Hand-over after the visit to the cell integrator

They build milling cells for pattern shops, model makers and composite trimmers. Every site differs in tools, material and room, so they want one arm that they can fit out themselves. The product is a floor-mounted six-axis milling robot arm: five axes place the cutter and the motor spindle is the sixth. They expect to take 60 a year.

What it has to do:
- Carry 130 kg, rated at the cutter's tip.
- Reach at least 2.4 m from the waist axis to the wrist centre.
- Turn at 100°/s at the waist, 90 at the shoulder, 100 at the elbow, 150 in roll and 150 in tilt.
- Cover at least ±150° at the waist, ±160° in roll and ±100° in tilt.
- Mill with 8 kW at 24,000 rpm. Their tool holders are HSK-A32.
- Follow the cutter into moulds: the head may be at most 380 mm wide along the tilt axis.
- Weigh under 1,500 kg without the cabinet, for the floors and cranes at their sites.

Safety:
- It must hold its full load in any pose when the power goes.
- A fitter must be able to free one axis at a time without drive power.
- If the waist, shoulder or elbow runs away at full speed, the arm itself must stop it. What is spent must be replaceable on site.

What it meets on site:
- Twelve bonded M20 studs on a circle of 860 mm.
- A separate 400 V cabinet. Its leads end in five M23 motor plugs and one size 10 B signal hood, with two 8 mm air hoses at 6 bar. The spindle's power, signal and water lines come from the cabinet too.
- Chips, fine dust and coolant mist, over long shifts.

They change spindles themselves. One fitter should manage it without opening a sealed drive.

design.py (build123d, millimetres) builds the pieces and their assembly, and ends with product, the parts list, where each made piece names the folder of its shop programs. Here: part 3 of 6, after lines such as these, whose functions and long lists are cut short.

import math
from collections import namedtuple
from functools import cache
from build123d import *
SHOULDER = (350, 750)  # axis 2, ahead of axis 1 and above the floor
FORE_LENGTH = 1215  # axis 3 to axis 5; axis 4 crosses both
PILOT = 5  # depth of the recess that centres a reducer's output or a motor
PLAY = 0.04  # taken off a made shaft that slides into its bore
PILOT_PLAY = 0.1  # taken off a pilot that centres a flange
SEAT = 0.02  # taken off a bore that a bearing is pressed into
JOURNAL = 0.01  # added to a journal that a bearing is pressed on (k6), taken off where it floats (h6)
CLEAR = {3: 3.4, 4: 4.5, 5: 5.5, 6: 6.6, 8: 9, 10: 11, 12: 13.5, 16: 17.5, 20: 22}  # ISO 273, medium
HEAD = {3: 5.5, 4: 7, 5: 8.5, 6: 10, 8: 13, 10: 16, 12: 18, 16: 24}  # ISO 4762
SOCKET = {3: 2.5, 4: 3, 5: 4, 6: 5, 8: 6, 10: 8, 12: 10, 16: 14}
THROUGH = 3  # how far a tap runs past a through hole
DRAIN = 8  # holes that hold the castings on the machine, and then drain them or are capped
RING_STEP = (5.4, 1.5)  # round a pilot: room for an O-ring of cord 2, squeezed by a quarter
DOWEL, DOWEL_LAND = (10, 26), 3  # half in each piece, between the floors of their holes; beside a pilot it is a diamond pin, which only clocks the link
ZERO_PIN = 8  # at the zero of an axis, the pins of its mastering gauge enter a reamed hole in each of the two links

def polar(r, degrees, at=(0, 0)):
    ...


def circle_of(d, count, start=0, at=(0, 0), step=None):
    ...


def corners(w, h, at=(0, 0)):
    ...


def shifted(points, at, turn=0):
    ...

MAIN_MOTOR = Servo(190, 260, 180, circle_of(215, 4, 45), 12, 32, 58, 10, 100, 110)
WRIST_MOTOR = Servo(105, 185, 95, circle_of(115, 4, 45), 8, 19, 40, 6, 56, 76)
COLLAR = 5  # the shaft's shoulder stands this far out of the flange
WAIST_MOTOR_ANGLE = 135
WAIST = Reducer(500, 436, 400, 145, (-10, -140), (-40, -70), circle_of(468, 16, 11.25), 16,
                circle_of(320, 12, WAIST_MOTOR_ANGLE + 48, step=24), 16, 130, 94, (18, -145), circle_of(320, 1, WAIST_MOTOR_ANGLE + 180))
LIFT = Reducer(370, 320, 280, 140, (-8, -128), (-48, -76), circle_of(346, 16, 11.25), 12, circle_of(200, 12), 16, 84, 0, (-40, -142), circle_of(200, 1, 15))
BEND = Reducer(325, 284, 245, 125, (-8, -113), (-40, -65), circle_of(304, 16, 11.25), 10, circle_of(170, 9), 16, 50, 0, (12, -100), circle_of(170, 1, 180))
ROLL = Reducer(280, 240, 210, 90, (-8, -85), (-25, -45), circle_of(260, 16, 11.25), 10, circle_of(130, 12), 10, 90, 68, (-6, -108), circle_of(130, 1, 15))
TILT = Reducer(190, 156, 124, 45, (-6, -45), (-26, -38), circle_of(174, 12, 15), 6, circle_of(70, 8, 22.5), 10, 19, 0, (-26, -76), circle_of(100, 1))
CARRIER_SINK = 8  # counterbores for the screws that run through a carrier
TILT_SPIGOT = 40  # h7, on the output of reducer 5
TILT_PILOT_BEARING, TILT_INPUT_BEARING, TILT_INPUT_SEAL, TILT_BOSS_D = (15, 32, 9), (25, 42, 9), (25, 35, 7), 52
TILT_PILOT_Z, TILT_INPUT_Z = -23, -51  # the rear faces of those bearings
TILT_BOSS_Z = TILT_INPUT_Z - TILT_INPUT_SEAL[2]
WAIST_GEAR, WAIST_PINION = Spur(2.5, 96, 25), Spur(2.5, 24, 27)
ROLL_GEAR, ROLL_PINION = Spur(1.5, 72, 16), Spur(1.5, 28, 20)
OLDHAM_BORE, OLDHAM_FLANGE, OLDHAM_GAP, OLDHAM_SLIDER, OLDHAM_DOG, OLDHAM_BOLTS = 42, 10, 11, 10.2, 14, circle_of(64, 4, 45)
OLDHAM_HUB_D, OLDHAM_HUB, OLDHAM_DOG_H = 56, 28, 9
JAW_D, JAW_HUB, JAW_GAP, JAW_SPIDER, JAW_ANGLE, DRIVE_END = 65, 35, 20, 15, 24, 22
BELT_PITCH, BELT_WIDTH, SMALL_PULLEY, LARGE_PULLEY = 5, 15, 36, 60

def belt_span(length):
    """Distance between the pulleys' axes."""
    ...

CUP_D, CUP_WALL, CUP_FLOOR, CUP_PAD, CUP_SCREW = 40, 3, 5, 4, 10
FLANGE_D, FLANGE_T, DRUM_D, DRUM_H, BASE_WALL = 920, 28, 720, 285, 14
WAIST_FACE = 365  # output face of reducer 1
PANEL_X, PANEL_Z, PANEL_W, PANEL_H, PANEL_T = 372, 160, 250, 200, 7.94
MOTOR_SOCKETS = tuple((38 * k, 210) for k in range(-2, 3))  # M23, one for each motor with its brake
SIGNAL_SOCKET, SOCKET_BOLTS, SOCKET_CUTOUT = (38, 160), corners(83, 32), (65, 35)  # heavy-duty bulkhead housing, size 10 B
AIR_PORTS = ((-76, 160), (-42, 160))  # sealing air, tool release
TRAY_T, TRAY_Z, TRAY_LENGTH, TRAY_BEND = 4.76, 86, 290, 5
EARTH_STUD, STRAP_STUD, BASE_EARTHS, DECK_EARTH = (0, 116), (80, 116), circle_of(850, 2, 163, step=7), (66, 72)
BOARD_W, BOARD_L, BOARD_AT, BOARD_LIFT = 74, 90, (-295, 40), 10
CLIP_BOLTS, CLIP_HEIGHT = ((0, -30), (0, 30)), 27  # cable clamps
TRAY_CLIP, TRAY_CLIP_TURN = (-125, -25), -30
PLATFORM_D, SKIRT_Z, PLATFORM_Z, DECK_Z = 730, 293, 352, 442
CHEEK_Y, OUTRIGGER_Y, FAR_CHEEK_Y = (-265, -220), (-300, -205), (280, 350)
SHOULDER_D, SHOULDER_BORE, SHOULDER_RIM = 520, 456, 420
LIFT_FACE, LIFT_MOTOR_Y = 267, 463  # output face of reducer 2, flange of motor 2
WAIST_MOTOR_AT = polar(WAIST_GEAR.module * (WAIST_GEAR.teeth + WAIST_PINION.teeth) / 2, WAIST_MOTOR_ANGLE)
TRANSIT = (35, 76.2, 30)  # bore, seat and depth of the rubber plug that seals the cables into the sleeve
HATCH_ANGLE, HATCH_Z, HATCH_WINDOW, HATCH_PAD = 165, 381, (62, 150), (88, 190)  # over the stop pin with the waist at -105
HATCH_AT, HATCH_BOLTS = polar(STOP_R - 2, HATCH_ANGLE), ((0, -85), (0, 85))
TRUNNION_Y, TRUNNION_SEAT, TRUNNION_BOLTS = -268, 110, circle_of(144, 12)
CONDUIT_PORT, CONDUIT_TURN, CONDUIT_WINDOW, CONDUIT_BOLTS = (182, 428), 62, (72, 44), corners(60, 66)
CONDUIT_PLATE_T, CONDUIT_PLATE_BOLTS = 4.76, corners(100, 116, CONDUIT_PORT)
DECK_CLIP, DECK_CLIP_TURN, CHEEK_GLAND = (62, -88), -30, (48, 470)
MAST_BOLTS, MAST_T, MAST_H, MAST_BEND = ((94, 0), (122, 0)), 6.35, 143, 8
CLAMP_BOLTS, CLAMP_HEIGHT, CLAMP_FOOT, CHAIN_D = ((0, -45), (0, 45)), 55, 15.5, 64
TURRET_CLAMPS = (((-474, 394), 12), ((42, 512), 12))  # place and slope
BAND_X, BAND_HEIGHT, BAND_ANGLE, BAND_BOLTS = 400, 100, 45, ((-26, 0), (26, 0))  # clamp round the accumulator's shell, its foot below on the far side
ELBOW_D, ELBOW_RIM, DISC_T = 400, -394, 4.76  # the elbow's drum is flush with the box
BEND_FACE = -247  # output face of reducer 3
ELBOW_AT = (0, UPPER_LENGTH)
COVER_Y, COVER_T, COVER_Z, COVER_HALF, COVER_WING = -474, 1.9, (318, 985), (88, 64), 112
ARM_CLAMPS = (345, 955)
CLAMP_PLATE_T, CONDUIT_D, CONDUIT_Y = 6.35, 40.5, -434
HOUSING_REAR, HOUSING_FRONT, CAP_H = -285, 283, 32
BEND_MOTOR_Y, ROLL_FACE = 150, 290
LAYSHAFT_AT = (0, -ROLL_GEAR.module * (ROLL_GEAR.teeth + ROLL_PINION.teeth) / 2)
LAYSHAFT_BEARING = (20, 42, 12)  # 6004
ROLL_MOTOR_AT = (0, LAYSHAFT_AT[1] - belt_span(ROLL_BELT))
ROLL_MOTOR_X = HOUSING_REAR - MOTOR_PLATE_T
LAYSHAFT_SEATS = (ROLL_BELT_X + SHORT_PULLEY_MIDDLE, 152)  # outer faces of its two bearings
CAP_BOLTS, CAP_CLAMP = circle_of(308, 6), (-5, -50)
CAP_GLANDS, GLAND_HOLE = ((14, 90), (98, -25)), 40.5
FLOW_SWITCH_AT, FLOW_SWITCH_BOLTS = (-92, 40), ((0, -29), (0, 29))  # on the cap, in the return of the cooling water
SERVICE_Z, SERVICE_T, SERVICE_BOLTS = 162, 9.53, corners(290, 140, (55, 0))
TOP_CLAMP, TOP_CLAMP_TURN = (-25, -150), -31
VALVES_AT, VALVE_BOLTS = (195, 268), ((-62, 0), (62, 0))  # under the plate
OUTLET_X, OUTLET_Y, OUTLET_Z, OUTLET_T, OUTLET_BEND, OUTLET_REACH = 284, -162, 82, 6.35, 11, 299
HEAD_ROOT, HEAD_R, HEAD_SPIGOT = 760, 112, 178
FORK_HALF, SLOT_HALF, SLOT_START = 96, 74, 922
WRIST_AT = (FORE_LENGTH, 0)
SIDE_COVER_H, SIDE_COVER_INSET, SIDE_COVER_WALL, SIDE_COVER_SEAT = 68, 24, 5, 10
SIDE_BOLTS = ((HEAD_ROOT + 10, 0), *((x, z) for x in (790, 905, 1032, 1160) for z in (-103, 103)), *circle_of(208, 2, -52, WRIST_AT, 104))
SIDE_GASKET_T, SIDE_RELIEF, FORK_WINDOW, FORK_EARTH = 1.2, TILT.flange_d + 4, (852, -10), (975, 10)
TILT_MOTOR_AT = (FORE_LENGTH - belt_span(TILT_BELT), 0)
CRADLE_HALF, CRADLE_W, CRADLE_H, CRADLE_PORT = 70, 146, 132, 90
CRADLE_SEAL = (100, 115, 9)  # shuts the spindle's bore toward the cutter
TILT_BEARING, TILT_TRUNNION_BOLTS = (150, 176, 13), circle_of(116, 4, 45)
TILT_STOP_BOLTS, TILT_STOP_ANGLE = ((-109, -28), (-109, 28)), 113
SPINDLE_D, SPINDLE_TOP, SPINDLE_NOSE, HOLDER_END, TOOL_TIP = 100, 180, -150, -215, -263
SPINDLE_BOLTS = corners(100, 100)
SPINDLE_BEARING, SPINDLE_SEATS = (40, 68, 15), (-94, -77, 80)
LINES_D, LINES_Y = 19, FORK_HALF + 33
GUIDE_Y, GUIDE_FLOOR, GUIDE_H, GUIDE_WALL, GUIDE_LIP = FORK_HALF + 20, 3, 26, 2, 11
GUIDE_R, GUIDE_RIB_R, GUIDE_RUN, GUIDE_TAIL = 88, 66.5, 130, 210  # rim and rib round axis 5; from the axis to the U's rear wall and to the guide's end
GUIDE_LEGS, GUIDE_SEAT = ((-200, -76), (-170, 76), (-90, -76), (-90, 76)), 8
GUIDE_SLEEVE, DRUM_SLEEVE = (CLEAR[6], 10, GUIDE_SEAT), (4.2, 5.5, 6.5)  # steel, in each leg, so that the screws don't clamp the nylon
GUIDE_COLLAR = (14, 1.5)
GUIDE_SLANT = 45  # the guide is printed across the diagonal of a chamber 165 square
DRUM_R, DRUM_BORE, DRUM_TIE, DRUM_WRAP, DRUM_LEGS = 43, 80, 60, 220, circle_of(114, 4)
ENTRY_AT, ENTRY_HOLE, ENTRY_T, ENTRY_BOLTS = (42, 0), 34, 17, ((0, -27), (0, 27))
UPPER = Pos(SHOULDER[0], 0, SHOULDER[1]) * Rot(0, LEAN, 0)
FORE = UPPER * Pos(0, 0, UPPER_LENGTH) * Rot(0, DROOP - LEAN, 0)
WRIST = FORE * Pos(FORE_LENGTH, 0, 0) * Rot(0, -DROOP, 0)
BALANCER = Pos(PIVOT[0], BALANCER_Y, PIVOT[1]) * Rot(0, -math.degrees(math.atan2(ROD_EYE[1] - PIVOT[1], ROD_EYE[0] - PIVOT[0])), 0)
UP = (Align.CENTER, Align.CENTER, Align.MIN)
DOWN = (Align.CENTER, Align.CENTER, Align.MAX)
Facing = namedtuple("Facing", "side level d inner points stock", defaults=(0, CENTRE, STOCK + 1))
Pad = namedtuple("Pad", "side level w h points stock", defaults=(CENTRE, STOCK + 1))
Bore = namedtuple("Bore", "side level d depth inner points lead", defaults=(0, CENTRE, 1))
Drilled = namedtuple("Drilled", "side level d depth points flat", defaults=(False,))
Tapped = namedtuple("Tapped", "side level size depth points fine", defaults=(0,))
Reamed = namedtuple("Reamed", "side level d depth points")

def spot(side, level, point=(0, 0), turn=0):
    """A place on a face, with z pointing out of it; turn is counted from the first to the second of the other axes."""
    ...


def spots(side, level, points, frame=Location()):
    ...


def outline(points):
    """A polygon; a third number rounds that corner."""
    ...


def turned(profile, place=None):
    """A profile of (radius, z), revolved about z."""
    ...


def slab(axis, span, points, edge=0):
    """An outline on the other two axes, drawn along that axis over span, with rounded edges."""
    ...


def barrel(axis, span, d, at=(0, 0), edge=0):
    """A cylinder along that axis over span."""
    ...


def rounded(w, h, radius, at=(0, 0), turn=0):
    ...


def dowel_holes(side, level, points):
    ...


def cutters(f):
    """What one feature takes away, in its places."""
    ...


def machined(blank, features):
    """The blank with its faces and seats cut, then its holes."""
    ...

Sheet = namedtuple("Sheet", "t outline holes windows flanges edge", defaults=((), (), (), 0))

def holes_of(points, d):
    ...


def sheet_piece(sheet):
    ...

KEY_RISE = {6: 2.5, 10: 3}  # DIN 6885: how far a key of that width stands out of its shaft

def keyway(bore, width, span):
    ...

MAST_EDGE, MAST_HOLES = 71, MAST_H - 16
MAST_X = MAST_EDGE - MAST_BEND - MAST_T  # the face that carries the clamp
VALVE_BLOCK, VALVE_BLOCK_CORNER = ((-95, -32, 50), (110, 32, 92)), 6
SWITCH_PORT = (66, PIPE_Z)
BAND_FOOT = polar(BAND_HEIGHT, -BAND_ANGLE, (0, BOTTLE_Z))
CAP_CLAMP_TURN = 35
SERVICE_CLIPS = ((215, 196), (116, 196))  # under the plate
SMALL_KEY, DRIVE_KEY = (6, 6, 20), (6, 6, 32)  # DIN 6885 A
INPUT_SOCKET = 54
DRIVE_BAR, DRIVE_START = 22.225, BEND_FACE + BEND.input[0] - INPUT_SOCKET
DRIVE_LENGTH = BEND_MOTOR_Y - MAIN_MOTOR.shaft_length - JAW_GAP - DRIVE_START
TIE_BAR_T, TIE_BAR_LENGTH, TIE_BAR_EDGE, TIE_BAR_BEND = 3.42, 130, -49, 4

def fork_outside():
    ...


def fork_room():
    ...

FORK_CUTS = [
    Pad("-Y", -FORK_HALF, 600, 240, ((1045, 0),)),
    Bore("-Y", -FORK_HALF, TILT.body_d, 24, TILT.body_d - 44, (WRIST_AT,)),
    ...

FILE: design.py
FORK_ZERO = [Reamed("-Z", -HEAD_R - 1, ZERO_PIN, 12, ((FORE_LENGTH, -(FORK_HALF + SLOT_HALF) / 2),))]
FORK_DRAIN = Tapped("-Z", -HEAD_R - 2, 12, 14 + THROUGH, ((SLOT_START - 26, 0),), 1.5)


def make_fork():
    return machined(fork_outside() - fork_room(), [*FORK_CUTS, *FORK_ZERO, FORK_DRAIN])


def side_cover_body(wall):
    """A hipped lid, round about the wrist axis."""
    low, top = -3 - bool(wall), SIDE_COVER_H - wall
    foot, crown = (HEAD_R - wall - SIDE_COVER_INSET * z / SIDE_COVER_H for z in (low, top))
    with BuildPart() as lid:
        add(slab("X", (HEAD_ROOT - 5, FORE_LENGTH), [(-foot, low), (foot, low), (crown, top, 4), (-crown, top, 4)]))
        with BuildSketch(Plane.YZ.offset(FORE_LENGTH)):
            add(outline([(-foot, low), (0, low), (0, top), (-crown, top, 4)]))
        revolve(axis=Axis((FORE_LENGTH, 0, 0), (0, 0, 1)), revolution_arc=180)
        add(slab("Y", (-130, 130), [(700, -10), (HEAD_ROOT + wall, -10), (HEAD_ROOT + wall + 18, 80), (700, 80)]), mode=Mode.SUBTRACT)
    return lid.part


@cache
def side_cover_casting():
    with BuildPart() as room:
        add(side_cover_body(SIDE_COVER_WALL))
        with Locations(*[(x, z, -6) for x, z in SIDE_BOLTS]):  # screw bosses
            Cone(8, 10.5, SIDE_COVER_H + 6, align=UP, mode=Mode.SUBTRACT)
    return side_cover_body(0) - room.part


SIDE_COVER_CUTS = [
    Pad("-Z", 0, 600, 240, ((1045, 0),), 4),
    Bore("-Z", 0, SIDE_RELIEF, 13, SIDE_RELIEF - 44, (WRIST_AT,), 0),  # frees the nose bosses from the flange of reducer 5
    Drilled("-Z", 0, CLEAR[6], SIDE_COVER_SEAT + 1, SIDE_BOLTS),
    Facing("+Z", SIDE_COVER_SEAT, 13, 0, SIDE_BOLTS, 59),
]


def gasket_outline(r, start):
    return [(start, -r, 4), (FORE_LENGTH + r, -r, r - 0.5), (FORE_LENGTH + r, r, r - 0.5), (start, r, 4)]


SIDE_GASKET = Sheet(SIDE_GASKET_T + 0.3, gasket_outline(HEAD_R, HEAD_ROOT + 1), holes_of(SIDE_BOLTS, CLEAR[6]), [gasket_outline(SIDE_RELIEF / 2, HEAD_ROOT + 19)])


def make_side_gasket():
    return sheet_piece(SIDE_GASKET)


def make_side_cover():
    return machined(side_cover_casting(), SIDE_COVER_CUTS)


CRADLE_SEAT = 9 - CRADLE_HALF  # under the heads of the screws to reducer 5
CRADLE_CUTS = [
    Drilled("+Y", CRADLE_HALF, 17.5, CRADLE_HALF - CRADLE_SEAT, TILT.out_bolts, True),
    Bore("+Y", CRADLE_HALF, CRADLE_PORT, 50, lead=0),
    Bore("+Y", CRADLE_HALF, CRADLE_PORT + RING_STEP[0], RING_STEP[1], CRADLE_PORT - 36, lead=0),
    Tapped("+Y", CRADLE_HALF, 8, 16, TILT_TRUNNION_BOLTS),
    Bore("-Y", -CRADLE_HALF, TILT_SPIGOT, 4, lead=0.5),
    dowel_holes("-Y", -CRADLE_HALF, TILT.dowel),
    Drilled("-Y", -CRADLE_HALF, CLEAR[10], 10, TILT.out_bolts),
    Bore("+Z", CRADLE_H / 2, SPINDLE_D, 94, lead=0),
    Bore("+Z", CRADLE_H / 2, SPINDLE_D + RING_STEP[0], RING_STEP[1], SPINDLE_D - 36, lead=0),
    Tapped("+Z", CRADLE_H / 2, 8, 16, SPINDLE_BOLTS),
    Bore("-Z", -CRADLE_H / 2, SPINDLE_D + 1, CRADLE_H - 93, lead=0),
    Bore("-Z", -CRADLE_H / 2, CRADLE_SEAL[1], CRADLE_SEAL[2], SPINDLE_D - 30),
    Bore("-X", -CRADLE_W / 2, ENTRY_HOLE, 36, 0, (ENTRY_AT,)),
    Tapped("-X", -CRADLE_W / 2, 5, 10, shifted(ENTRY_BOLTS, ENTRY_AT)),
]
CRADLE_ZERO = [Reamed("-X", -CRADLE_W / 2, ZERO_PIN, 12, ((15 - CRADLE_HALF, 0),))]
CRADLE_CORNER = 8


def make_spindle_cradle():
    return machined(slab("Y", (-CRADLE_HALF, CRADLE_HALF), rounded(CRADLE_W, CRADLE_H, CRADLE_CORNER)), CRADLE_CUTS + CRADLE_ZERO)


TILT_STEP, TILT_JOURNAL = FORK_HALF - CRADLE_HALF + 3, (TILT_BEARING[0] + JOURNAL) / 2  # the reducer locates the cradle, so the collar stands clear of this bearing
TILT_PILOT = (CRADLE_PORT - PILOT_PLAY) / 2
TILT_TRUNNION = [(42, -4), (44.5, -4), (TILT_PILOT, -3.5), (TILT_PILOT, 0), (74, 0), (TILT_JOURNAL, 1), (TILT_JOURNAL, TILT_STEP - 2.4), (78.5, TILT_STEP - 2.4),
                 (78.5, TILT_STEP), (42, TILT_STEP), (DRUM_BORE / 2, TILT_STEP - 2), (DRUM_BORE / 2, -2)]
TILT_TRUNNION_CUTS = [Drilled("+Z", TILT_STEP, CLEAR[8], TILT_STEP + 1, TILT_TRUNNION_BOLTS)]
STOP_SHOULDER = shifted(((92, 15), (64, 15)), (0, 0), TILT_STOP_ANGLE - 90)
STOP_RING_HALF = [(70, -70, 69), (70, 20, 10), (*STOP_SHOULDER[1], 3), (*STOP_SHOULDER[0], 1), (45, 80, 20)]
TILT_STOP_RING = Sheet(6.35, [*STOP_RING_HALF, *((-u, v, r) for u, v, r in STOP_RING_HALF[::-1])], [(0, 0, 96), *holes_of(TILT_TRUNNION_BOLTS, CLEAR[8])])
TILT_STOP_RING_TAPS = [Tapped("+Z", TILT_STOP_RING.t, 4, TILT_STOP_RING.t + THROUGH, DRUM_LEGS)]
STOP_NOSE_HALF = [(-80, 15, 1), (-96, 15, 2), (-96, 42, 5), (-122, 42, 5)]
TILT_STOP = Sheet(9.53, [*STOP_NOSE_HALF, *((u, -v, r) for u, v, r in STOP_NOSE_HALF[::-1])], holes_of(TILT_STOP_BOLTS, CLEAR[8]))


def make_tilt_stop_ring():
    return machined(sheet_piece(TILT_STOP_RING), TILT_STOP_RING_TAPS)


def make_tilt_stop():
    return sheet_piece(TILT_STOP)


def make_tilt_trunnion():
    return machined(turned(TILT_TRUNNION), TILT_TRUNNION_CUTS)


# Guide and drum stand on z = 0 at their floor's underside, and axis 5 is z.
GUIDE_FOOT, DRUM_FOOT = FORK_HALF - GUIDE_Y, CRADLE_HALF + TILT_STEP + TILT_STOP_RING.t - GUIDE_Y
GUIDE_LANE, DRUM_LANE, DRUM_SEAT = GUIDE_R - GUIDE_WALL - LINES_D / 2, DRUM_R + LINES_D / 2, DRUM_FOOT + DRUM_SLEEVE[2]
GUIDE_TIES = ((14 - GUIDE_TAIL, GUIDE_LANE), (0, -GUIDE_LANE))


def tie_slots(place):
    """Two slots for a cable tie, in a wall that runs along y."""
    return [place * slab("Z", (z, z + 2.5), corners(8, 6)) for z in (GUIDE_FLOOR + 1, GUIDE_H - GUIDE_WALL - 3.5)]

def make_cable_guide():
    rim, rib = GUIDE_R - GUIDE_WALL, GUIDE_RIB_R - GUIDE_WALL
    bend, middle = (rim + rib) / 2, (rib - rim) / 2
    with BuildPart() as guide:
        add(slab("Z", (0, GUIDE_H), [(-GUIDE_TAIL, -GUIDE_R, 10), (GUIDE_R, -GUIDE_R, GUIDE_R - 0.2), (GUIDE_R, GUIDE_R, GUIDE_R - 0.2), (-GUIDE_TAIL, GUIDE_R)]))
        for r, top in ((rim, GUIDE_H - GUIDE_WALL), (rim - GUIDE_LIP, GUIDE_H)):  # the rim's lip keeps the lines off the cover
            add(slab("Z", (GUIDE_FLOOR, top), [(-GUIDE_TAIL, -r), (r, -r, r - 0.2), (r, r, r - 0.2), (-GUIDE_TAIL, r)]), mode=Mode.SUBTRACT)
        add(slab("Z", (GUIDE_FLOOR, GUIDE_H), [(-GUIDE_TAIL, -GUIDE_R), (-GUIDE_RUN, -GUIDE_R), (-GUIDE_RUN, 0), (-GUIDE_TAIL, 0)]), mode=Mode.SUBTRACT)
        with BuildSketch(Plane.XY.offset(GUIDE_FLOOR)):  # the rib parts the lines at rest from those that roll
            with BuildLine():
                for wall in (0, GUIDE_WALL):
                    CenterArc((-GUIDE_RUN, middle), bend + wall, 90, 180)
                    Line((-GUIDE_RUN, rib + wall), (0, rib + wall))
                    CenterArc((0, 0), rib + wall, -75, 165)
                Line((-GUIDE_RUN, -rim), (-GUIDE_RUN, -GUIDE_R))
                Line(polar(rib, -75), polar(GUIDE_RIB_R, -75))
            make_face()
        extrude(amount=GUIDE_H - GUIDE_FLOOR, dir=(0, 0, 1))
        add(barrel("Z", (0, GUIDE_FLOOR), 2 * rib), mode=Mode.SUBTRACT)
        add([barrel("Z", (GUIDE_FOOT, 0), 19.5, at) for at in GUIDE_LEGS])
        add([slot for x, y in GUIDE_TIES for slot in tie_slots(Pos(x, math.copysign(rim, y)) * Rot(0, 0, 90))], mode=Mode.SUBTRACT)
    seat = GUIDE_FOOT + GUIDE_SEAT - GUIDE_COLLAR[1]
    holes = [Facing("+Z", seat, GUIDE_COLLAR[0] + 1, 0, GUIDE_LEGS, GUIDE_H - seat), Drilled("+Z", seat, GUIDE_SLEEVE[1] + 0.5, GUIDE_SEAT, GUIDE_LEGS)]
    with BuildPart() as slanted:
        add(machined(guide.part, holes), rotation=(GUIDE_SLANT, 0, 0))
    return slanted.part


def make_cable_drum():
    bore, top = DRUM_BORE / 2, GUIDE_H - GUIDE_WALL
    with BuildPart() as drum:
        add(turned([(bore, DRUM_FOOT - 5), (47, DRUM_FOOT - 5), (47, 0), (DRUM_R + LINES_D + 1, 0), (DRUM_R + LINES_D + 1, GUIDE_FLOOR, 1), (bore, GUIDE_FLOOR, 2)]))
        with BuildSketch(Plane.XZ.rotated((0, 0, DRUM_TIE - 10))):
            add(outline([(bore, 0), (DRUM_R, 0), (DRUM_R, top), (DRUM_R + 16, top), (DRUM_R + 16, GUIDE_H), (bore, GUIDE_H)]))
        revolve(axis=Axis.Z, revolution_arc=DRUM_WRAP)
        add([barrel("Z", (DRUM_FOOT, 0), 11.5, at) for at in DRUM_LEGS])
        add(tie_slots(Rot(0, 0, DRUM_TIE) * Pos(DRUM_R - 1, 0)), mode=Mode.SUBTRACT)
    return machined(drum.part, [Facing("+Z", DRUM_SEAT, 8, 0, DRUM_LEGS, GUIDE_H - DRUM_SEAT), Drilled("+Z", DRUM_SEAT, DRUM_SLEEVE[1] + 0.3, DRUM_SEAT - DRUM_FOOT, DRUM_LEGS)])


# ================================================================ bought units
def motor_flange_t(m):
    return m.screw + 3


def motor_socket(m, k):
    """Mouth of the power (0) or resolver (1) socket."""
    return spot("+X", m.square / 2 + 16, (0, 24 + 42 * (1 - k) - m.length), 90)


def motor_levels(m):
    """Front and back of stator, brake and resolver."""
    stator = (-26, -26 - m.stack - m.shaft)
    return stator, (stator[1] - 12, 30 - m.length), (26 - m.length, 8 - m.length)


def make_motor_case(m):
    half, notch, room = m.square / 2, m.bolts[0][0] - HEAD[m.screw] / 2 - 1.5, 0.43 * m.square
    stator, brake, resolver = motor_levels(m)
    quarter = [(half, notch, 2), (notch, notch, HEAD[m.screw] / 2), (notch, half, 2)]
    section = [(*shifted([p[:2]], (0, 0), turn)[0], p[2]) for turn in (0, 90, 180, 270) for p in quarter]
    with BuildPart() as case:
        add(slab("Z", (-motor_flange_t(m), 0), rounded(m.square, m.square, m.screw)))
        add(slab("Z", (-m.length, -motor_flange_t(m)), section))
        add(barrel("Z", (0, 3.5), m.pilot - PILOT_PLAY))
        with BuildSketch(Plane.XY.offset(brake[1] + 16), Plane.XY.offset(stator[0] - 4)):  # seams of the end shields
            Rectangle(m.square + 2, m.square + 2)
            Rectangle(m.square - 2, m.square - 2, mode=Mode.SUBTRACT)
        extrude(amount=1.5, mode=Mode.SUBTRACT)
        with BuildSketch(Plane.XY.offset(brake[1] + 56)):  # cooling ribs
            with PolarLocations(half, 4), GridLocations(0, notch / 2.5, 1, 4):
                Rectangle(4, notch / 6)
        extrude(amount=stator[0] - brake[1] - 66, mode=Mode.SUBTRACT)
        with BuildSketch(Plane.XY.offset(-m.length)):  # lid over the resolver
            RegularPolygon(m.square / 4, 8, major_radius=False, rotation=22.5)
        extrude(amount=-m.screw / 2)
        journal = m.shaft / 2 + 3.05
        add(turned([(0, resolver[1]), (26, resolver[1]), (26, brake[1]), (room, brake[1]), (room, brake[0]), (journal, brake[0]), (journal, stator[1]),
                    (room, stator[1]), (room, stator[0]), (journal, stator[0]), (journal, 4), (0, 4)]), mode=Mode.SUBTRACT)
        with Locations(motor_socket(m, 0), motor_socket(m, 1)):
            Cylinder(12.5, 17, align=DOWN)
        add([barrel("Z", (-motor_flange_t(m), 0), CLEAR[m.screw], at) for at in m.bolts], mode=Mode.SUBTRACT)
    return case.part


def make_motor_stator(m):
    front, back = motor_levels(m)[0]
    bore, outer, coil = m.rotor / 2 + 0.8, 0.43 * m.square, m.shaft / 2
    return turned([(bore + 3, back), (outer - 4, back), (outer - 4, back + coil), (outer, back + coil), (outer, front - coil), (outer - 4, front - coil),
                   (outer - 4, front), (bore + 3, front), (bore + 3, front - coil), (bore, front - coil), (bore, back + coil), (bore + 3, back + coil)])


def motor_end_screw(m):
    return 12 if m.shaft > 30 else 6  # DIN 332 D


def make_motor_rotor(m):
    (front, back), _, resolver = motor_levels(m)
    r, coil = m.shaft / 2, m.shaft / 2
    with BuildPart() as rotor:
        add(turned([(0, resolver[1] + 2), (r + 3, resolver[1] + 2), (r + 3, back + 0.1), (r + 8, back + 0.1), (r + 8, back + coil), (m.rotor / 2, back + coil),
                    (m.rotor / 2, front - coil), (r + 8, front - coil), (r + 8, front - 0.1), (r + 3, front - 0.1), (r + 3, COLLAR), (r, COLLAR),
                    (r, m.shaft_length - 1), (r - 1, m.shaft_length), (0, m.shaft_length)]))
        with BuildSketch(Plane(spot("+X", r - 3, (0, (COLLAR + m.shaft_length) / 2), 90))):  # its key
            SlotOverall(m.shaft_length - 13, m.key)
        extrude(amount=3 + KEY_RISE[m.key])
        add(barrel("Z", (m.shaft_length - 24, m.shaft_length), motor_end_screw(m)), mode=Mode.SUBTRACT)
    return rotor.part


def make_motor_brake(m):
    front, back = motor_levels(m)[1]
    return make_ring(m.shaft + 6.6, 0.86 * m.square, front - back, back)


def make_motor_resolver(m):
    front, back = motor_levels(m)[2]
    return make_ring(m.shaft + 6.6, 52, front - back, back)


MAIN_BEARING_W, CARRIER_RIM = 18, 22


def main_bearing_size(g):
    return g.out_d - 24, g.body_d - 24, MAIN_BEARING_W


def reducer_skin(g):
    body, flange = (g.body_d - PILOT_PLAY) / 2, g.flange_d / 2
    return [(body - 1, g.case[1]), (body, g.case[1] + 1), (body, g.flange[1]), (flange, g.flange[1]), (flange, g.flange[0]), (body, g.flange[0]), (body, g.case[0] - 1), (body - 1, g.case[0])]


def flange_holes(g):
    return [Drilled("+Z", g.flange[0], CLEAR[g.case_screw], g.flange[0] - g.flange[1], g.case_bolts, True)]


def make_cycloid_case(g):
    journal, seat = (d / 2 for d in main_bearing_size(g)[:2])
    front, back = -CARRIER_RIM - MAIN_BEARING_W, g.case[1] + MAIN_BEARING_W
    return machined(turned([*reducer_skin(g), (g.out_d / 2 + 9, g.case[0]), (g.out_d / 2 + 9, g.case[0] - 10), (seat, g.case[0] - 10), (seat, front), (seat - 6, front),
                            (seat - 6, back), (seat, back), (seat, g.case[1])]), flange_holes(g))


def input_collar(g):
    middle = (g.case[0] + g.case[1]) / 2 - 12
    return middle - 8, middle + 8


def make_cycloid_carrier(g):
    """The output: both carrier plates, with the pair of cycloid discs between them."""
    journal, seat = (d / 2 - 0.05 for d in main_bearing_size(g)[:2])
    front, back, out = -CARRIER_RIM - MAIN_BEARING_W - 1, g.case[1] + MAIN_BEARING_W + 1, g.out_d / 2
    with BuildPart() as carrier:
        add(turned([(0, -g.length), (journal + 7, -g.length), (journal + 7, g.case[1] - 0.05), (journal, g.case[1] - 0.05), (journal, back), (seat - 6.5, back), (seat - 6.5, front),
                    (journal, front), (journal, 0.05 - CARRIER_RIM), (journal + 7, 0.05 - CARRIER_RIM), (out, 2 - CARRIER_RIM), (out, -PILOT - 2),
                    (out - PILOT_PLAY / 2, -PILOT - 1), (out - PILOT_PLAY / 2, -1), (out - 1, 0), (0, 0)]))
        add(barrel("Z", (-g.length, 0 if g.input[0] > -10 else g.input[0] + 2), g.input_d + 0.1), mode=Mode.SUBTRACT)
        add(barrel("Z", (input_collar(g)[0] - 0.05, input_collar(g)[1] + 0.05), g.input_d + 13), mode=Mode.SUBTRACT)
    if g.bore:
        return machined(carrier.part, [Drilled("+Z", 0, g.out_screw, 2 * g.out_screw, g.out_bolts, True), dowel_holes("+Z", 0, g.dowel)])
    return machined(carrier.part, [Drilled("+Z", 0, CLEAR[g.out_screw], g.length - CARRIER_SINK, g.out_bolts, True),
                                   Drilled("-Z", -g.length, HEAD[g.out_screw] + 2, CARRIER_SINK, g.out_bolts, True), dowel_holes("+Z", 0, g.dowel)])


def make_cycloid_input(g, side, bolts=(), screw=0):
    """With threads for a gear or a coupling, or with a keyed socket for a shaft. side: the end that is driven."""
    end, inward = (g.input[1], 1) if side == "-Z" else (g.input[0], -1)
    with BuildPart() as shaft:
        add([barrel("Z", g.input, g.input_d), barrel("Z", input_collar(g), g.input_d + 12)])
        if bolts:
            hollow = barrel("Z", g.input, g.bore) if g.bore else barrel("Z", (end, end + 10 * inward), OLDHAM_BORE)
            add([hollow, *cutters(Drilled(side, end, screw, 2 * screw + 4, bolts, True))], mode=Mode.SUBTRACT)
        else:
            socket = (end, end + INPUT_SOCKET * inward)
            add([barrel("Z", socket, DRIVE_END), keyway(DRIVE_END, DRIVE_KEY[0], socket)], mode=Mode.SUBTRACT)
    return shaft.part


HUB_SCREW = ((0, 12),)


def hub_holes(d, bore, key, length):
    return [barrel("Z", (0, length), bore), keyway(bore, key, (0, length)), barrel("X", (-d / 2, 0), 8, HUB_SCREW[0])]


def oldham_dogs(z, turn):
    """A pair of dogs on the rim of a face."""
    return make_ring(LIFT.input_d - 2 * OLDHAM_DOG, LIFT.input_d, OLDHAM_DOG_H, z) & slab("Z", (z, z + OLDHAM_DOG_H), shifted(corners(100, OLDHAM_DOG), (0, 0), turn))


def make_oldham_flange():
    with BuildPart() as flange:
        add([make_ring(OLDHAM_BORE, LIFT.input_d, OLDHAM_FLANGE), *oldham_dogs(OLDHAM_FLANGE, 0).solids()])
    return machined(flange.part, [Bore("+Z", OLDHAM_FLANGE, 11, 6, 0, OLDHAM_BOLTS, 0), Drilled("+Z", OLDHAM_FLANGE, CLEAR[6], OLDHAM_FLANGE, OLDHAM_BOLTS)])


def make_oldham_slider():
    with BuildPart() as slider:
        with BuildSketch():
            Circle(LIFT.input_d / 2)
            Circle(OLDHAM_BORE / 2, mode=Mode.SUBTRACT)
            with PolarLocations(LIFT.input_d / 2, 4):
                Rectangle(2 * OLDHAM_DOG + 4, OLDHAM_DOG + SEAT, mode=Mode.SUBTRACT)
        extrude(amount=OLDHAM_SLIDER)
    return slider.part


def make_oldham_hub():
    with BuildPart() as hub:
        add([barrel("Z", (0, OLDHAM_HUB), OLDHAM_HUB_D), barrel("Z", (OLDHAM_HUB - 8, OLDHAM_HUB), LIFT.input_d), *oldham_dogs(OLDHAM_HUB, 90).solids()])
        add(hub_holes(OLDHAM_HUB_D, MAIN_MOTOR.shaft, MAIN_MOTOR.key, OLDHAM_HUB), mode=Mode.SUBTRACT)
    return hub.part


def jaws(span, count):
    """Sectors between the spider's core and the coupling's rim."""
    with BuildPart() as jaw:
        with BuildSketch(Plane.XZ):
            add(outline([(17, span[0]), (JAW_D / 2, span[0]), (JAW_D / 2, span[1]), (17, span[1])]))
        revolve(axis=Axis.Z, revolution_arc=JAW_ANGLE)
    return [Rot(0, 0, 22.5 - JAW_ANGLE / 2 + k * 360 / count) * jaw.part for k in range(count)]


def make_jaw_hub(bore, key):
    with BuildPart() as hub:
        add([barrel("Z", (0, JAW_HUB), JAW_D), *jaws((JAW_HUB, JAW_HUB + (JAW_GAP + JAW_SPIDER) / 2), 4)])
        add(hub_holes(JAW_D, bore, key, JAW_HUB), mode=Mode.SUBTRACT)
    return hub.part


def make_jaw_spider():
    with BuildPart() as spider:
        add(make_ring(24, JAW_D - 1, JAW_SPIDER, (JAW_GAP - JAW_SPIDER) / 2))
        add(jaws((0, JAW_GAP), 8), mode=Mode.SUBTRACT)
        add([barrel("Z", (0, JAW_GAP), 5, at) for at in circle_of(52, 8)])  # pips space it from the hubs
    return spider.part


def make_tilt_reducer_case():
    out, seat, seal, boss = TILT.out_d / 2 + 0.05, TILT_INPUT_BEARING[1] / 2, TILT_INPUT_SEAL[1] / 2, TILT_BOSS_D / 2
    return machined(turned([*reducer_skin(TILT), (out, TILT.case[0]), (out, -9.9), (out + 5.1, -15), (out, -20.1), (out, -41), (seat, -41), (seat, TILT_INPUT_Z),
                            (seal, TILT_INPUT_Z), (seal, TILT_BOSS_Z), (boss, TILT_BOSS_Z), (boss, TILT.case[1], 2)]), flange_holes(TILT))


def make_tilt_flexspline():
    """The output on its crossed rollers, with the flexspline's cup."""
    out, spigot, seat, floor = TILT.out_d / 2, (TILT_SPIGOT - SEAT) / 2, TILT_PILOT_BEARING[1] / 2, TILT_PILOT_Z + TILT_PILOT_BEARING[2]
    return machined(turned([(0, floor), (seat, floor), (seat, -24), (out - 2, -24), (out - 2, -40), (out, -40), (out, -20), (out + 5, -15), (out, -10), (out, 0), (spigot, 0), (spigot, 3), (0, 3)]),
                    [Drilled("+Z", 0, TILT.out_screw, 20, TILT.out_bolts, True), dowel_holes("+Z", 0, TILT.dowel)])


def make_tilt_wave_generator():
    front, end = TILT.input
    stub, journal, pilot, tip = TILT.input_d / 2, (TILT_INPUT_BEARING[0] - PLAY) / 2, (TILT_PILOT_BEARING[0] - PLAY) / 2, TILT_PILOT_Z + TILT_PILOT_BEARING[2] - 1
    with BuildPart() as generator:
        add(turned([(3, end), (stub, end), (stub, TILT_BOSS_Z - 1), (journal, TILT_BOSS_Z - 1), (journal, -41.95), (journal + 2, -41.95), (journal + 2, -40.5), (59.5, -40.5), (59.5, front),
                    (pilot + 2, front), (pilot + 2, TILT_PILOT_Z - 0.05), (pilot, TILT_PILOT_Z - 0.05), (pilot, tip), (0, tip), (0, end + 18), (3, end + 18)]))
        with BuildSketch(Plane(spot("+X", stub - 3, (0, end + 8.5), 90))):  # its key
            SlotOverall(14, SMALL_KEY[0])
        extrude(amount=3 + KEY_RISE[6])
    return generator.part


BELT_LAND, BELT_BACK, BELT_TOOTH = 0.57, 1.2, ((0.6, 1.9), (1.1, 1.6), (1.4, 1), (1.55, 0))  # HTD 5M


def pitch_radius(teeth):
    return teeth * BELT_PITCH / (2 * math.pi)


def make_pulley(teeth, length, middle):
    r, face = pitch_radius(teeth) - BELT_LAND, BELT_WIDTH + 2
    with BuildPart() as pulley:
        with BuildSketch(Plane.XY.offset(middle - face / 2)):
            Circle(r)
            with PolarLocations(r, teeth):
                add(outline([(0.3, 1.65), (-2.16, 1.5, 1.4), (-2.16, -1.5, 1.4), (0.3, -1.65)]), mode=Mode.SUBTRACT)
        extrude(amount=face)
        if teeth == SMALL_PULLEY:  # the large one has no flanges, so that the belt slides on
            add([barrel("Z", (middle + way * face / 2, middle + way * (face / 2 + 1.5)), 2 * r + 7) for way in (1, -1)])
        if middle < face / 2:
            add(barrel("Z", (middle - face / 2, 0), TILT_BOSS_D + 6), mode=Mode.SUBTRACT)
        add(barrel("Z", (0, length), 29))
        add([barrel("Z", (0, length), WRIST_MOTOR.shaft), keyway(WRIST_MOTOR.shaft, WRIST_MOTOR.key, (0, length))], mode=Mode.SUBTRACT)
    return pulley.part


def make_belt(length):
    """Round the small pulley at the origin and the large one on +x; teeth are drawn on the free runs."""
    span, small, large = belt_span(length), pitch_radius(SMALL_PULLEY), pitch_radius(LARGE_PULLEY)
    leave = 90 + math.degrees(math.asin((large - small) / span))
    with BuildPart() as belt:
        with BuildSketch():
            for rise, mode in ((BELT_BACK, Mode.ADD), (-BELT_LAND, Mode.SUBTRACT)):
                a, b = small + rise, large + rise
                with BuildLine():
                    ThreePointArc(polar(a, leave), (-a, 0), polar(a, -leave))
                    ThreePointArc(polar(b, leave, (span, 0)), (span + b, 0), polar(b, -leave, (span, 0)))
                    tooth = [*((-u, -v) for u, v in BELT_TOOTH[::-2]), *((u, -v) for u, v in BELT_TOOTH[1::2])]
                    teeth = [(k * BELT_PITCH + u, v) for k in range(3, int(span / BELT_PITCH) - 2) for u, v in tooth] if rise < 0 else []
                    run = [polar(a, leave), *shifted(teeth, polar(a, leave), leave - 90), polar(b, leave, (span, 0))]
                    Polyline(*run)
                    Polyline(*[(x, -y) for x, y in run])
                make_face(mode=mode)
        extrude(amount=BELT_WIDTH / 2, both=True)
    return belt.part


SPINDLE_AIR = (spot("+X", SPINDLE_D / 2 + 16, (0, 136)), spot("+X", CRADLE_W / 2 + 6, (-30, CRADLE_H / 2 + 7)))
# Its connections stand on a pad of its head, clear of the cradle and in the open between the fork's legs: sockets above, push-in fittings below. (y, z, diameter)
SPINDLE_PAD, SPINDLE_MOUTH = -62, -78
SPINDLE_SOCKETS = {"power": (21, 130, 23), "sensors": (-21, 130, 12)}
SPINDLE_PORTS = {"purge": (-34, 94, 10), "water in": (-9, 94, 12), "water out": (9, 94, 12), "release": (34, 94, 10)}


def make_spindle_housing():
    r, seat = SPINDLE_D / 2, CRADLE_H / 2
    with BuildPart() as housing:
        add(turned([(20.05, SPINDLE_NOSE), (27, SPINDLE_NOSE), (36, -122), (36, -104), (r - 2, -96), (r, -94), (r, seat), (r + 4, seat), (r + 4, SPINDLE_TOP - 24), (r + 8, SPINDLE_TOP - 24),
                    (r + 8, SPINDLE_TOP, 4), (0, SPINDLE_TOP), (0, 110), (20.05, 110), (20.05, 60.1), (29, 60.1), (29, -60.1), (20.05, -60.1)]))
        add(slab("Z", (seat, seat + 14), rounded(122, 122, 11)) - barrel("Z", (seat, seat + 14), SPINDLE_D))
        add([barrel("Z", (seat, seat + 14), CLEAR[8], at) for at in SPINDLE_BOLTS], mode=Mode.SUBTRACT)
        add(slab("X", (SPINDLE_PAD, -30), rounded(84, 68, 6, (0, 118))))
        add([barrel("Z", (z, z + SPINDLE_BEARING[2]), SPINDLE_BEARING[1]) for z in SPINDLE_SEATS], mode=Mode.SUBTRACT)
        add([barrel("X", (SPINDLE_MOUTH, SPINDLE_PAD), d, (y, z)) for y, z, d in (*SPINDLE_SOCKETS.values(), *SPINDLE_PORTS.values())])
        with Locations(*SPINDLE_AIR):  # push-in fittings of the sealing air
            Cylinder(6, 20, align=DOWN)
    return housing.part


def make_spindle_shaft():
    nose = SPINDLE_NOSE - 4  # HSK-A32 socket
    return turned([(12, nose), (20, nose), (20, -60), (28.5, -60), (28.5, 60), (20, 60), (20, 108), (0, 108), (0, nose + 18), (11.1, nose + 18)])


def make_tool_holder():
    nose = SPINDLE_NOSE - 4  # HSK-A32 shrink chuck
    return turned([(4.99, HOLDER_END), (9, HOLDER_END), (13, nose - 20), (16, nose - 20), (16, nose - 16), (13.5, nose - 14), (16, nose - 12), (16, nose), (12, nose),
                   (11.2, nose + 16), (0, nose + 16), (0, HOLDER_END + 32), (4.99, HOLDER_END + 32)])


def make_end_mill():
    with BuildPart() as mill:
        add(barrel("Z", (TOOL_TIP, HOLDER_END + 32), 10))
        with BuildSketch(Plane.XY.offset(TOOL_TIP)):  # two flutes
            with PolarLocations(4.6, 2):
                Circle(2.8)
        extrude(amount=28, mode=Mode.SUBTRACT)
    return mill.part


def make_chain_clamp():
    """The chain passes along x."""
    with BuildPart() as clamp:
        add(slab("X", (-14, 14), [(-56, 0), (56, 0), (56, CLAMP_FOOT), (34, CLAMP_FOOT), (34, CLAMP_HEIGHT), (-34, CLAMP_HEIGHT), (-34, CLAMP_FOOT), (-56, CLAMP_FOOT)]))
        add(barrel("X", (-20, 20), 104, (0, CLAMP_HEIGHT), 6))
        add(barrel("X", (-20, 20), CHAIN_D, (0, CLAMP_HEIGHT)), mode=Mode.SUBTRACT)
    return machined(clamp.part, [Facing("+Z", CLAMP_FOOT, 16, 0, CLAMP_BOLTS, 100), Drilled("+Z", CLAMP_FOOT, CLEAR[8], CLAMP_FOOT, CLAMP_BOLTS)])


def make_conduit_block(bore):
    height = ELBOW_RIM - COVER_Y
    return machined(slab("Z", (0, height), rounded(34, 112, 4)) - barrel("X", (-20, 20), bore, (0, ELBOW_RIM - CONDUIT_Y)), [Drilled("+Z", height, CLEAR[8], height, CLAMP_BOLTS)])


CLIP_FOOT, TWIN_OFFSET = 20, 10


def make_cable_clamp(*bores):
    """The cables pass along x."""
    top = CLIP_HEIGHT + max(bores) / 2 + 6
    ways = [barrel("X", (-12, 12), d, (y, CLIP_HEIGHT)) for d, y in zip(bores, (TWIN_OFFSET, -TWIN_OFFSET) if len(bores) > 1 else (0,))]
    return machined(slab("X", (-12, 12), [(-38, 0), (38, 0), (38, top, 14), (-38, top, 14)]) - ways,
                    [Facing("+Z", CLIP_FOOT, 12, 0, CLIP_BOLTS, 50), Drilled("+Z", CLIP_FOOT, CLEAR[6], CLIP_FOOT, CLIP_BOLTS)])


def make_cable_entry():
    return machined(slab("Z", (0, ENTRY_T), rounded(46, 68, 8)), [Bore("+Z", ENTRY_T, LINES_D + 1, ENTRY_T), Drilled("+Z", ENTRY_T, CLEAR[5], ENTRY_T, ENTRY_BOLTS)])


FLOW_PORTS, FLOW_SOCKET = spots("+X", 38, ((-11, 20), (11, 20))), spot("+Z", 50, turn=90)


def make_flow_switch():
    with BuildPart() as switch:
        add([slab("Z", (0, 5), rounded(24, 72, 5)), slab("Z", (0, 36), rounded(48, 44, 4))])
        with Locations(*FLOW_PORTS, FLOW_SOCKET):
            Cylinder(6, 15, align=DOWN)
    return machined(switch.part, [Drilled("+Z", 5, CLEAR[5], 5, FLOW_SWITCH_BOLTS)])


SOCKET_T, SOCKET_H, PLUG_H = 5, 24, 92
ROUND_SOCKET, ROUND_PLUG = (-24, 24), (10, 78)  # back and front, from the panel's face
BULKHEAD = (-26, 14)
CONDUIT_MOUTH, ELBOW_FLANGE_T = spot("+X", 58, (0, 50)), 3.8


def make_panel_socket():
    with BuildPart() as socket:
        add([slab("Z", (0, SOCKET_T), rounded(93, 43, 5)), slab("Z", (0, SOCKET_H), rounded(67, 37, 5))])
        add(slab("Z", (14, 17), rounded(40, 38.2, 1)))  # catches for the hood
    return machined(socket.part, [Drilled("+Z", SOCKET_T, CLEAR[4], SOCKET_T, SOCKET_BOLTS)])


def make_plug_hood():
    with BuildPart() as hood:
        add([slab("Z", (11, 71), rounded(73, 43, 8), 3), barrel("Z", (60, PLUG_H), 30, edge=3)])
        add([slab("Z", (10, SOCKET_H), rounded(67, 37, 5)), slab("Z", (14, 17), rounded(40, 38.2, 1))], mode=Mode.SUBTRACT)
    return hood.part


def make_motor_socket():
    back, front = ROUND_SOCKET
    with BuildPart() as socket:
        add([make_hexagon_bolt(20, -back, 27, 6), barrel("Z", (0, front), 23)])
    return socket.part


def make_motor_plug():
    back, front = ROUND_PLUG
    return turned([(11.5, back), (14, back, 1), (14, back + 22), (12.5, back + 23), (12.5, front - 18), (13.5, front - 17), (13.5, front, 4), (0, front),
                   (0, ROUND_SOCKET[1]), (11.5, ROUND_SOCKET[1])])


def make_air_bulkhead():
    with BuildPart() as union:
        add([make_hexagon_bolt(16, -BULKHEAD[0], 19, 8), barrel("Z", (0, BULKHEAD[1]), 14, edge=1)])
    return union.part


def make_conduit_elbow():
    reach, _, height = CONDUIT_MOUTH.position
    with BuildPart() as elbow:
        add([slab("Z", (0, ELBOW_FLANGE_T), rounded(86, 76, 6)), slab("Z", (1, 81), rounded(82, 56, 12), 3), barrel("X", (30, reach + 8), 52, (0, height), 3)])
        add([slab("Z", (0, 76), rounded(*CONDUIT_WINDOW, 13)), barrel("X", (0, reach + 8), CONDUIT_D, (0, height))], mode=Mode.SUBTRACT)
    return machined(elbow.part, [Drilled("+Z", ELBOW_FLANGE_T, CLEAR[4], ELBOW_FLANGE_T, CONDUIT_BOLTS)])


GLAND_H = 26


def make_gland(bore, thread):
    with BuildPart() as gland:
        add(turned([(0, -thread), (20, -thread), (20, 0), (22, 0), (22, GLAND_H, 8), (0, GLAND_H)]))
        with BuildSketch():
            RegularPolygon(23, 6, major_radius=False)
        extrude(amount=8)
        add(barrel("Z", (-thread, GLAND_H), bore), mode=Mode.SUBTRACT)
    return gland.part


def make_guide_sleeve():
    with BuildPart() as sleeve:
        add([make_ring(*GUIDE_SLEEVE), make_ring(GUIDE_SLEEVE[0], *GUIDE_COLLAR, GUIDE_SEAT - GUIDE_COLLAR[1])])
    return sleeve.part


def make_cable_transit():
    bore, seat, depth = TRANSIT
    r = seat / 2
    lips = [p for z in (-20, -9) for p in ((r, z - 4), (r + 2.5, z), (r + 2.5, z + 2), (r, z + 2))]
    return turned([(bore / 2, -depth, 4), (r - 2, -depth), (r, 4 - depth), *lips, (r, 0), (r + 8, 0), (r + 8, 5, 2), (bore / 2, 5, 2)])


AIR_INLETS, AIR_OUTLETS = (spots(side, x, ((-16, 22), (16, 22))) for side, x in (("+X", 70), ("-X", -70)))


def make_air_regulators():
    with BuildPart() as block:
        add([slab("Z", (0, 6), rounded(140, 60, 5)), slab("Z", (4, 34), rounded(108, 60, 3), 2)])
        add([barrel("Z", (30, 58), 28, (x, x / 2), 3) for x in (-26, 26)])  # knobs
        with Locations(*AIR_INLETS, *AIR_OUTLETS):
            Cylinder(7, 18, align=DOWN)
    return machined(block.part, [Drilled("+Z", 6, CLEAR[5], 6, VALVE_BOLTS)])


def make_fill_valve():
    with BuildPart() as valve:
        add(make_hexagon_bolt(20, 13, 27, 22))
        add(barrel("Z", (20, 46), 19, edge=2))
    return valve.part


SWITCH_H = 76


def make_pressure_switch():
    with BuildPart() as switch:
        add([make_hexagon_bolt(20, 13, 27, 14), barrel("Z", (14, SWITCH_H - 12), 34, edge=2), barrel("Z", (14, SWITCH_H), 12)])
    return switch.part


def make_diamond_pin():
    """Its shank is pressed in; its head is relieved along x, and bears on two lands."""
    r, half, head = (DOWEL[0] + SEAT) / 2, DOWEL[1] / 2, (DOWEL[0] - SEAT) / 2
    with BuildPart() as pin:
        add(turned([(0, 0), (r - 1, 0), (r, 1), (r, half - 0.5), (head, half - 0.5), (head, 2 * half - 3), (r - 1, 2 * half), (0, 2 * half)]))
        for way in (1, -1):
            flank = [(way * x, y) for x, y in ((DOWEL_LAND / 2, r), (r - 1, 0), (DOWEL_LAND / 2, -r), (r + 1, -r), (r + 1, r))]
            add(slab("Z", (half - 0.5, 2 * half), flank), mode=Mode.SUBTRACT)
    return pin.part


# ================================================================ standard parts
def make_ring(bore, d, height, z=0):
    with BuildPart() as ring:
        with BuildSketch(Plane.XY.offset(z)):
            Circle(d / 2)
            Circle(bore / 2, mode=Mode.SUBTRACT)
        extrude(amount=height)
    return ring.part


def make_shaft_seal(bore, d, width):
    """DIN 3760 A; the lip faces the grease at +z."""
    ring = [(0.93, 0), (1, 0.1), (1, 0.9), (0.93, 1), (0.72, 1), (0.72, 0.28)]
    lip = [(0.3, 0.28), (0.3, 0.95), (0.23, 0.95), (0, 0.72), (0.2, 0.28), (0.22, 0)]
    return turned([*((bore / 2 + u * (d - bore) / 2, v * width) for u, v in ring), *((bore / 2 + u * width, v * width) for u, v in lip)])


def make_bearing_ring(size, outer):
    """One ring of a ball bearing; the inner one carries the row of balls."""
    bore, d, width = size
    mid, step, ball = (bore + d) / 4, (d - bore) / 10, width / 4
    if outer:
        return turned([(mid + step, 0), (d / 2, 0, 0.6), (d / 2, width, 0.6), (mid + step, width), (mid + step, width / 2 + ball + 0.03), (mid + 1.5 * step + 0.03, width / 2 + ball + 0.03),
                       (mid + 1.5 * step + 0.03, width / 2 - ball - 0.03), (mid + step, width / 2 - ball - 0.03)])
    return turned([(bore / 2, 0, 0.6), (mid - step, 0), (mid - step, width / 2 - ball), (mid + 1.5 * step, width / 2 - ball), (mid + 1.5 * step, width / 2 + ball),
                   (mid - step, width / 2 + ball), (mid - step, width), (bore / 2, width, 0.6)])


@cache
def make_screw(size, length, button=False):
    """ISO 4762, or ISO 7380."""
    r, head, high = size / 2, HEAD[size] / 2, 0.55 * size if button else size
    crown = [(head + 0.25, 0), (head + 0.25, 0.6), (0.85 * head, 0.6 * high), (0.62 * head, high)] if button else [(head, 0), (head, 0.9 * size), (0.88 * head, high)]
    with BuildPart() as screw:
        add(turned([(0, -length), (r - 0.5, -length), (r, 0.5 - length), (r, 0), *crown, (0, high)]))
        with BuildSketch(Plane.XY.offset(high)):
            RegularPolygon((SOCKET[size] - button) / 2, 6, major_radius=False)
        extrude(amount=-0.55 * high, mode=Mode.SUBTRACT)
    return screw.part


def make_set_screw():
    """ISO 4026, M8 x 10."""
    return turned([(0, -10), (2.5, -10), (4, -8.5), (4, 0), (2, 0), (2, -4), (0, -4)])


def make_hexagon(flats, height, bore, stud=0):
    """A nut, or with a stud a standoff."""
    with BuildPart() as nut:
        with BuildSketch():
            RegularPolygon(flats / 2, 6, major_radius=False)
        extrude(amount=height)
        add(barrel("Z", (3 if stud else 0, height), bore), mode=Mode.SUBTRACT)
        if stud:
            Cylinder(bore / 2, stud, align=DOWN)
    return nut.part


def make_hexagon_bolt(size, length, flats, head):
    with BuildPart() as bolt:
        with BuildSketch():
            RegularPolygon(flats / 2, 6, major_radius=False)
        extrude(amount=head)
        Cylinder(size / 2, length, align=DOWN)
    return bolt.part


def make_key(size):
    with BuildPart() as key:
        with BuildSketch():
            SlotOverall(size[2], size[0], rotation=90)
        extrude(amount=size[1])
    return key.part


def make_buffer():
    r = CUP_D / 2 - CUP_WALL + 0.2
    return turned([(0, 0), (r - 4, 0), (r - 4, -7), (r - 1, -7), (r, -5), (r, 0), (CUP_D / 2, 0), (CUP_D / 2, CUP_PAD, 2), (0, CUP_PAD)])


def make_taper_plug(size, length):
    """DIN 906."""
    with BuildPart() as plug:
        Cylinder(size / 2, length, align=DOWN)
        with BuildSketch():
            RegularPolygon(size / 4, 6, major_radius=False)
        extrude(amount=-length / 2, mode=Mode.SUBTRACT)
    return plug.part


def make_sealing_cap():
    """DIN 443: a thin cup, a quarter of a millimetre over its hole."""
    r = (DRAIN + 0.25) / 2
    return turned([(0, -4), (r, -4, 1), (r, 0), (r - 0.8, 0), (r - 0.8, -3.2), (0, -3.2)])


def make_o_ring(bore, cord):
    with BuildPart() as ring:
        Torus((bore + cord) / 2, cord / 2)
    return ring.part


# ================================================================ where everything sits
HERE = Location()
FLIP = Rot(180, 0, 0)
WAIST_UNIT = spot("+Z", WAIST_FACE)
LIFT_UNIT = UPPER * spot("-Y", LIFT_FACE)
LIFT_CASE = spot("-Y", LIFT_FACE, SHOULDER)
LIFT_INPUT = spot("-Y", LIFT_FACE, SHOULDER, 270)
OLDHAM_AT = LIFT_INPUT * spot("-Z", LIFT.input[1])
BEND_UNIT = FORE * spot("+Y", BEND_FACE)
BEND_CASE = UPPER * spot("+Y", BEND_FACE, ELBOW_AT)
ROLL_UNIT = FORE * spot("+X", ROLL_FACE)
TILT_UNIT = WRIST * spot("+Y", -CRADLE_HALF)
TILT_CASE = FORE * spot("+Y", -CRADLE_HALF, WRIST_AT)
MOTORS = {  # size, the body that carries it, place
    "Waist": (MAIN_MOTOR, "turret", spot("-Z", DECK_Z, WAIST_MOTOR_AT, WAIST_MOTOR_ANGLE - 90)),
    "Shoulder": (MAIN_MOTOR, "turret", spot("-Y", LIFT_MOTOR_Y, SHOULDER, 270)),
    "Elbow": (MAIN_MOTOR, "elbow housing", FORE * spot("-Y", BEND_MOTOR_Y, turn=180)),
    "Roll": (WRIST_MOTOR, "elbow housing", FORE * spot("+X", ROLL_MOTOR_X, ROLL_MOTOR_AT)),
    "Tilt": (WRIST_MOTOR, "forearm", FORE * spot("-Y", -FORK_HALF, TILT_MOTOR_AT, 180)),
}
CYCLOIDS = {  # size, fixed body and its place, moving body and its place
    "Waist": (WAIST, "base", WAIST_UNIT, "turret", WAIST_UNIT),
    "Shoulder": (LIFT, "turret", LIFT_CASE, "upper arm", LIFT_UNIT),
    "Elbow": (BEND, "upper arm", BEND_CASE, "elbow housing", BEND_UNIT),
    "Roll": (ROLL, "elbow housing", ROLL_UNIT, "forearm", ROLL_UNIT),
}
MOTOR_1, MOTOR_2, MOTOR_3, MOTOR_4, MOTOR_5 = (place for _, _, place in MOTORS.values())
WAIST_GEAR_AT = WAIST_UNIT * Pos(0, 0, WAIST.input[0] - 3)
ROLL_GEAR_AT = ROLL_UNIT * spot("-Z", ROLL.input[1] + 3)
DRUM_COVER_AT = spot("+Y", SHOULDER_RIM, SHOULDER)
HATCH = spot("+Z", HATCH_Z, HATCH_AT, HATCH_ANGLE)
TRUNNION_AT = spot("-Y", TRUNNION_Y, SHOULDER)
DRIVE_SHAFT_AT = FORE * spot("+Y", DRIVE_START, turn=180)
COUPLING_AT = DRIVE_SHAFT_AT * Pos(0, 0, DRIVE_LENGTH)
LAYSHAFT_PLACE = FORE * spot("+X", LAYSHAFT_SEATS[0] + LAYSHAFT_BEARING[2], LAYSHAFT_AT, 180 / ROLL_PINION.teeth)
WAIST_ROTOR = MOTOR_1 * Rot(0, 0, 180 / WAIST_PINION.teeth)
TILT_TRUNNION_AT = WRIST * spot("+Y", CRADLE_HALF)
STOP_RING_AT, TILT_STOP_AT = TILT_TRUNNION_AT * Pos(0, 0, TILT_STEP), FORE * spot("+Y", FORK_HALF, WRIST_AT)
TRAY_TOP = TRAY_Z + TRAY_T
BOARD_PLACE = Pos(*BOARD_AT, TRAY_TOP + BOARD_LIFT)
SERVICE_TOP, CAP_X, COVER_OUT = SERVICE_Z + SERVICE_T, HOUSING_REAR - CAP_H, COVER_Y - COVER_T

SOCKETS, BULKHEADS = (spots("-X", -PANEL_X - PANEL_T, points) for points in (MOTOR_SOCKETS, AIR_PORTS))
SIGNAL_AT = spot("-X", -PANEL_X - PANEL_T, SIGNAL_SOCKET)
EARTHS = [spot("+X", TRAY_T - PANEL_X, EARTH_STUD, 120), spot("-X", -PANEL_X - PANEL_T, STRAP_STUD, 180), *(spot("+Z", FLANGE_T - 2, at, turn) for at, turn in zip(BASE_EARTHS, (180, 270))),
          spot("+Z", DECK_Z, DECK_EARTH, 45), FORE * spot("+Y", FORK_HALF, FORK_EARTH, 270)]
CONDUIT_ELBOW = spot("-Y", OUTRIGGER_Y[0] - CONDUIT_PLATE_T, CONDUIT_PORT, CONDUIT_TURN)
CHAIN_CLAMPS = [*(spot("-Y", OUTRIGGER_Y[0], at, turn) for at, turn in TURRET_CLAMPS), *(UPPER * spot("-Y", COVER_OUT - CLAMP_PLATE_T, (0, z), 90) for z in ARM_CLAMPS),
                FORE * spot("+Z", SERVICE_TOP, TOP_CLAMP, TOP_CLAMP_TURN + 180), FORE * spot("-X", CAP_X, CAP_CLAMP, CAP_CLAMP_TURN)]
CONDUIT_BLOCKS = [UPPER * spot("-Y", ELBOW_RIM, (0, z), 90) for z in ARM_CLAMPS]
TRAY_CLAMP = spot("+Z", TRAY_TOP, TRAY_CLIP, TRAY_CLIP_TURN)
MAST_CLAMP = spot("-X", MAST_X, (0, DECK_Z + MAST_T + MAST_BEND + MAST_HOLES), 90)
OUTLET_CLAMP = FORE * spot("-Z", OUTLET_Z - OUTLET_T, (OUTLET_X, CONDUIT_Y))
SERVICE_CLAMPS = [FORE * spot("-Z", SERVICE_Z, at, 180) for at in SERVICE_CLIPS]
DECK_CLAMP = spot("+Z", DECK_Z, DECK_CLIP, DECK_CLIP_TURN)
CABLE_BAR = FORE * spot("-X", HEAD_ROOT + PILOT)
BAR_CLAMP = CABLE_BAR * spot("+X", TIE_BAR_EDGE + TIE_BAR_BEND + TIE_BAR_T, (0, TIE_BAR_T + TIE_BAR_BEND + TIE_BAR_LENGTH - 12), 270)
GUIDE_AT, DRUM_AT, ENTRY = FORE * spot("+Y", GUIDE_Y, WRIST_AT), WRIST * spot("+Y", GUIDE_Y), WRIST * spot("-X", -CRADLE_W / 2, ENTRY_AT)
FLOW_SWITCH = FORE * spot("-X", CAP_X, FLOW_SWITCH_AT)
SWITCH_AT = BALANCER * spot("+Y", VALVE_BLOCK[1][1], SWITCH_PORT)
BAND_AT = BALANCER * Pos(BAND_X, *BAND_FOOT) * Rot(90 - BAND_ANGLE, 0, 0)
SHOULDER_GLAND = spot("+Y", FAR_CHEEK_Y[0] + 20, CHEEK_GLAND)
GLANDS = spots("-X", CAP_X, CAP_GLANDS, FORE)
VALVES = FORE * spot("-Z", SERVICE_Z, VALVES_AT)
SIDE_COVERS = [FORE * spot("-Y", -FORK_HALF - SIDE_GASKET_T), FORE * spot("+Y", FORK_HALF + SIDE_GASKET_T)]

RED, GREY, BLACK, YELLOW_ZINC = "#c81e20 paint", "#a6a59e paint", "#232323 paint", "#c9bd96 paint"
PIECES, SHAPES, COPIES = {}, {}, {}


def fit(name, body, places, shape=None, **entry):
    """Enters copies of a piece on a body, and gives their names. shape: its function, with its arguments."""
    if shape:
        PIECES[name], SHAPES[name], COPIES[name] = entry, shape if isinstance(shape, tuple) else (shape,), []
    first = len(COPIES[name])
    COPIES[name] += [(body, place) for place in (places if isinstance(places, list) else [places])]
    return [f"{name}-{k + 1}" for k in range(first, len(COPIES[name]))]


def made(name, body, places, maker, material, finish):
    return fit(name, body, places, maker, folder=maker.__name__[5:], material=material, finish=finish)


def bought(name, body, places, shape, label, material, finish, grams, **more):
    return fit(name, body, places, shape, bought=label, material=material, finish=finish, grams=grams, **more)


def screws(name, body, size, length, places, finish="blackened steel", button=False):
    return fit(name, body, places, (make_screw, size, length, button), bought=f"{'ISO7380' if button else 'ISO4762'} M{size}x{length}", finish=finish)


def xyz(vector):
    return [round(v, 4) for v in vector]


def point(place, x=0, y=0, z=0):
    return xyz((place * Pos(x, y, z)).position)


def way(place, x=0, y=0, z=0):
    return [round(v, 7) for v in ((place * Pos(x, y, z)).position - place.position).normalized()]
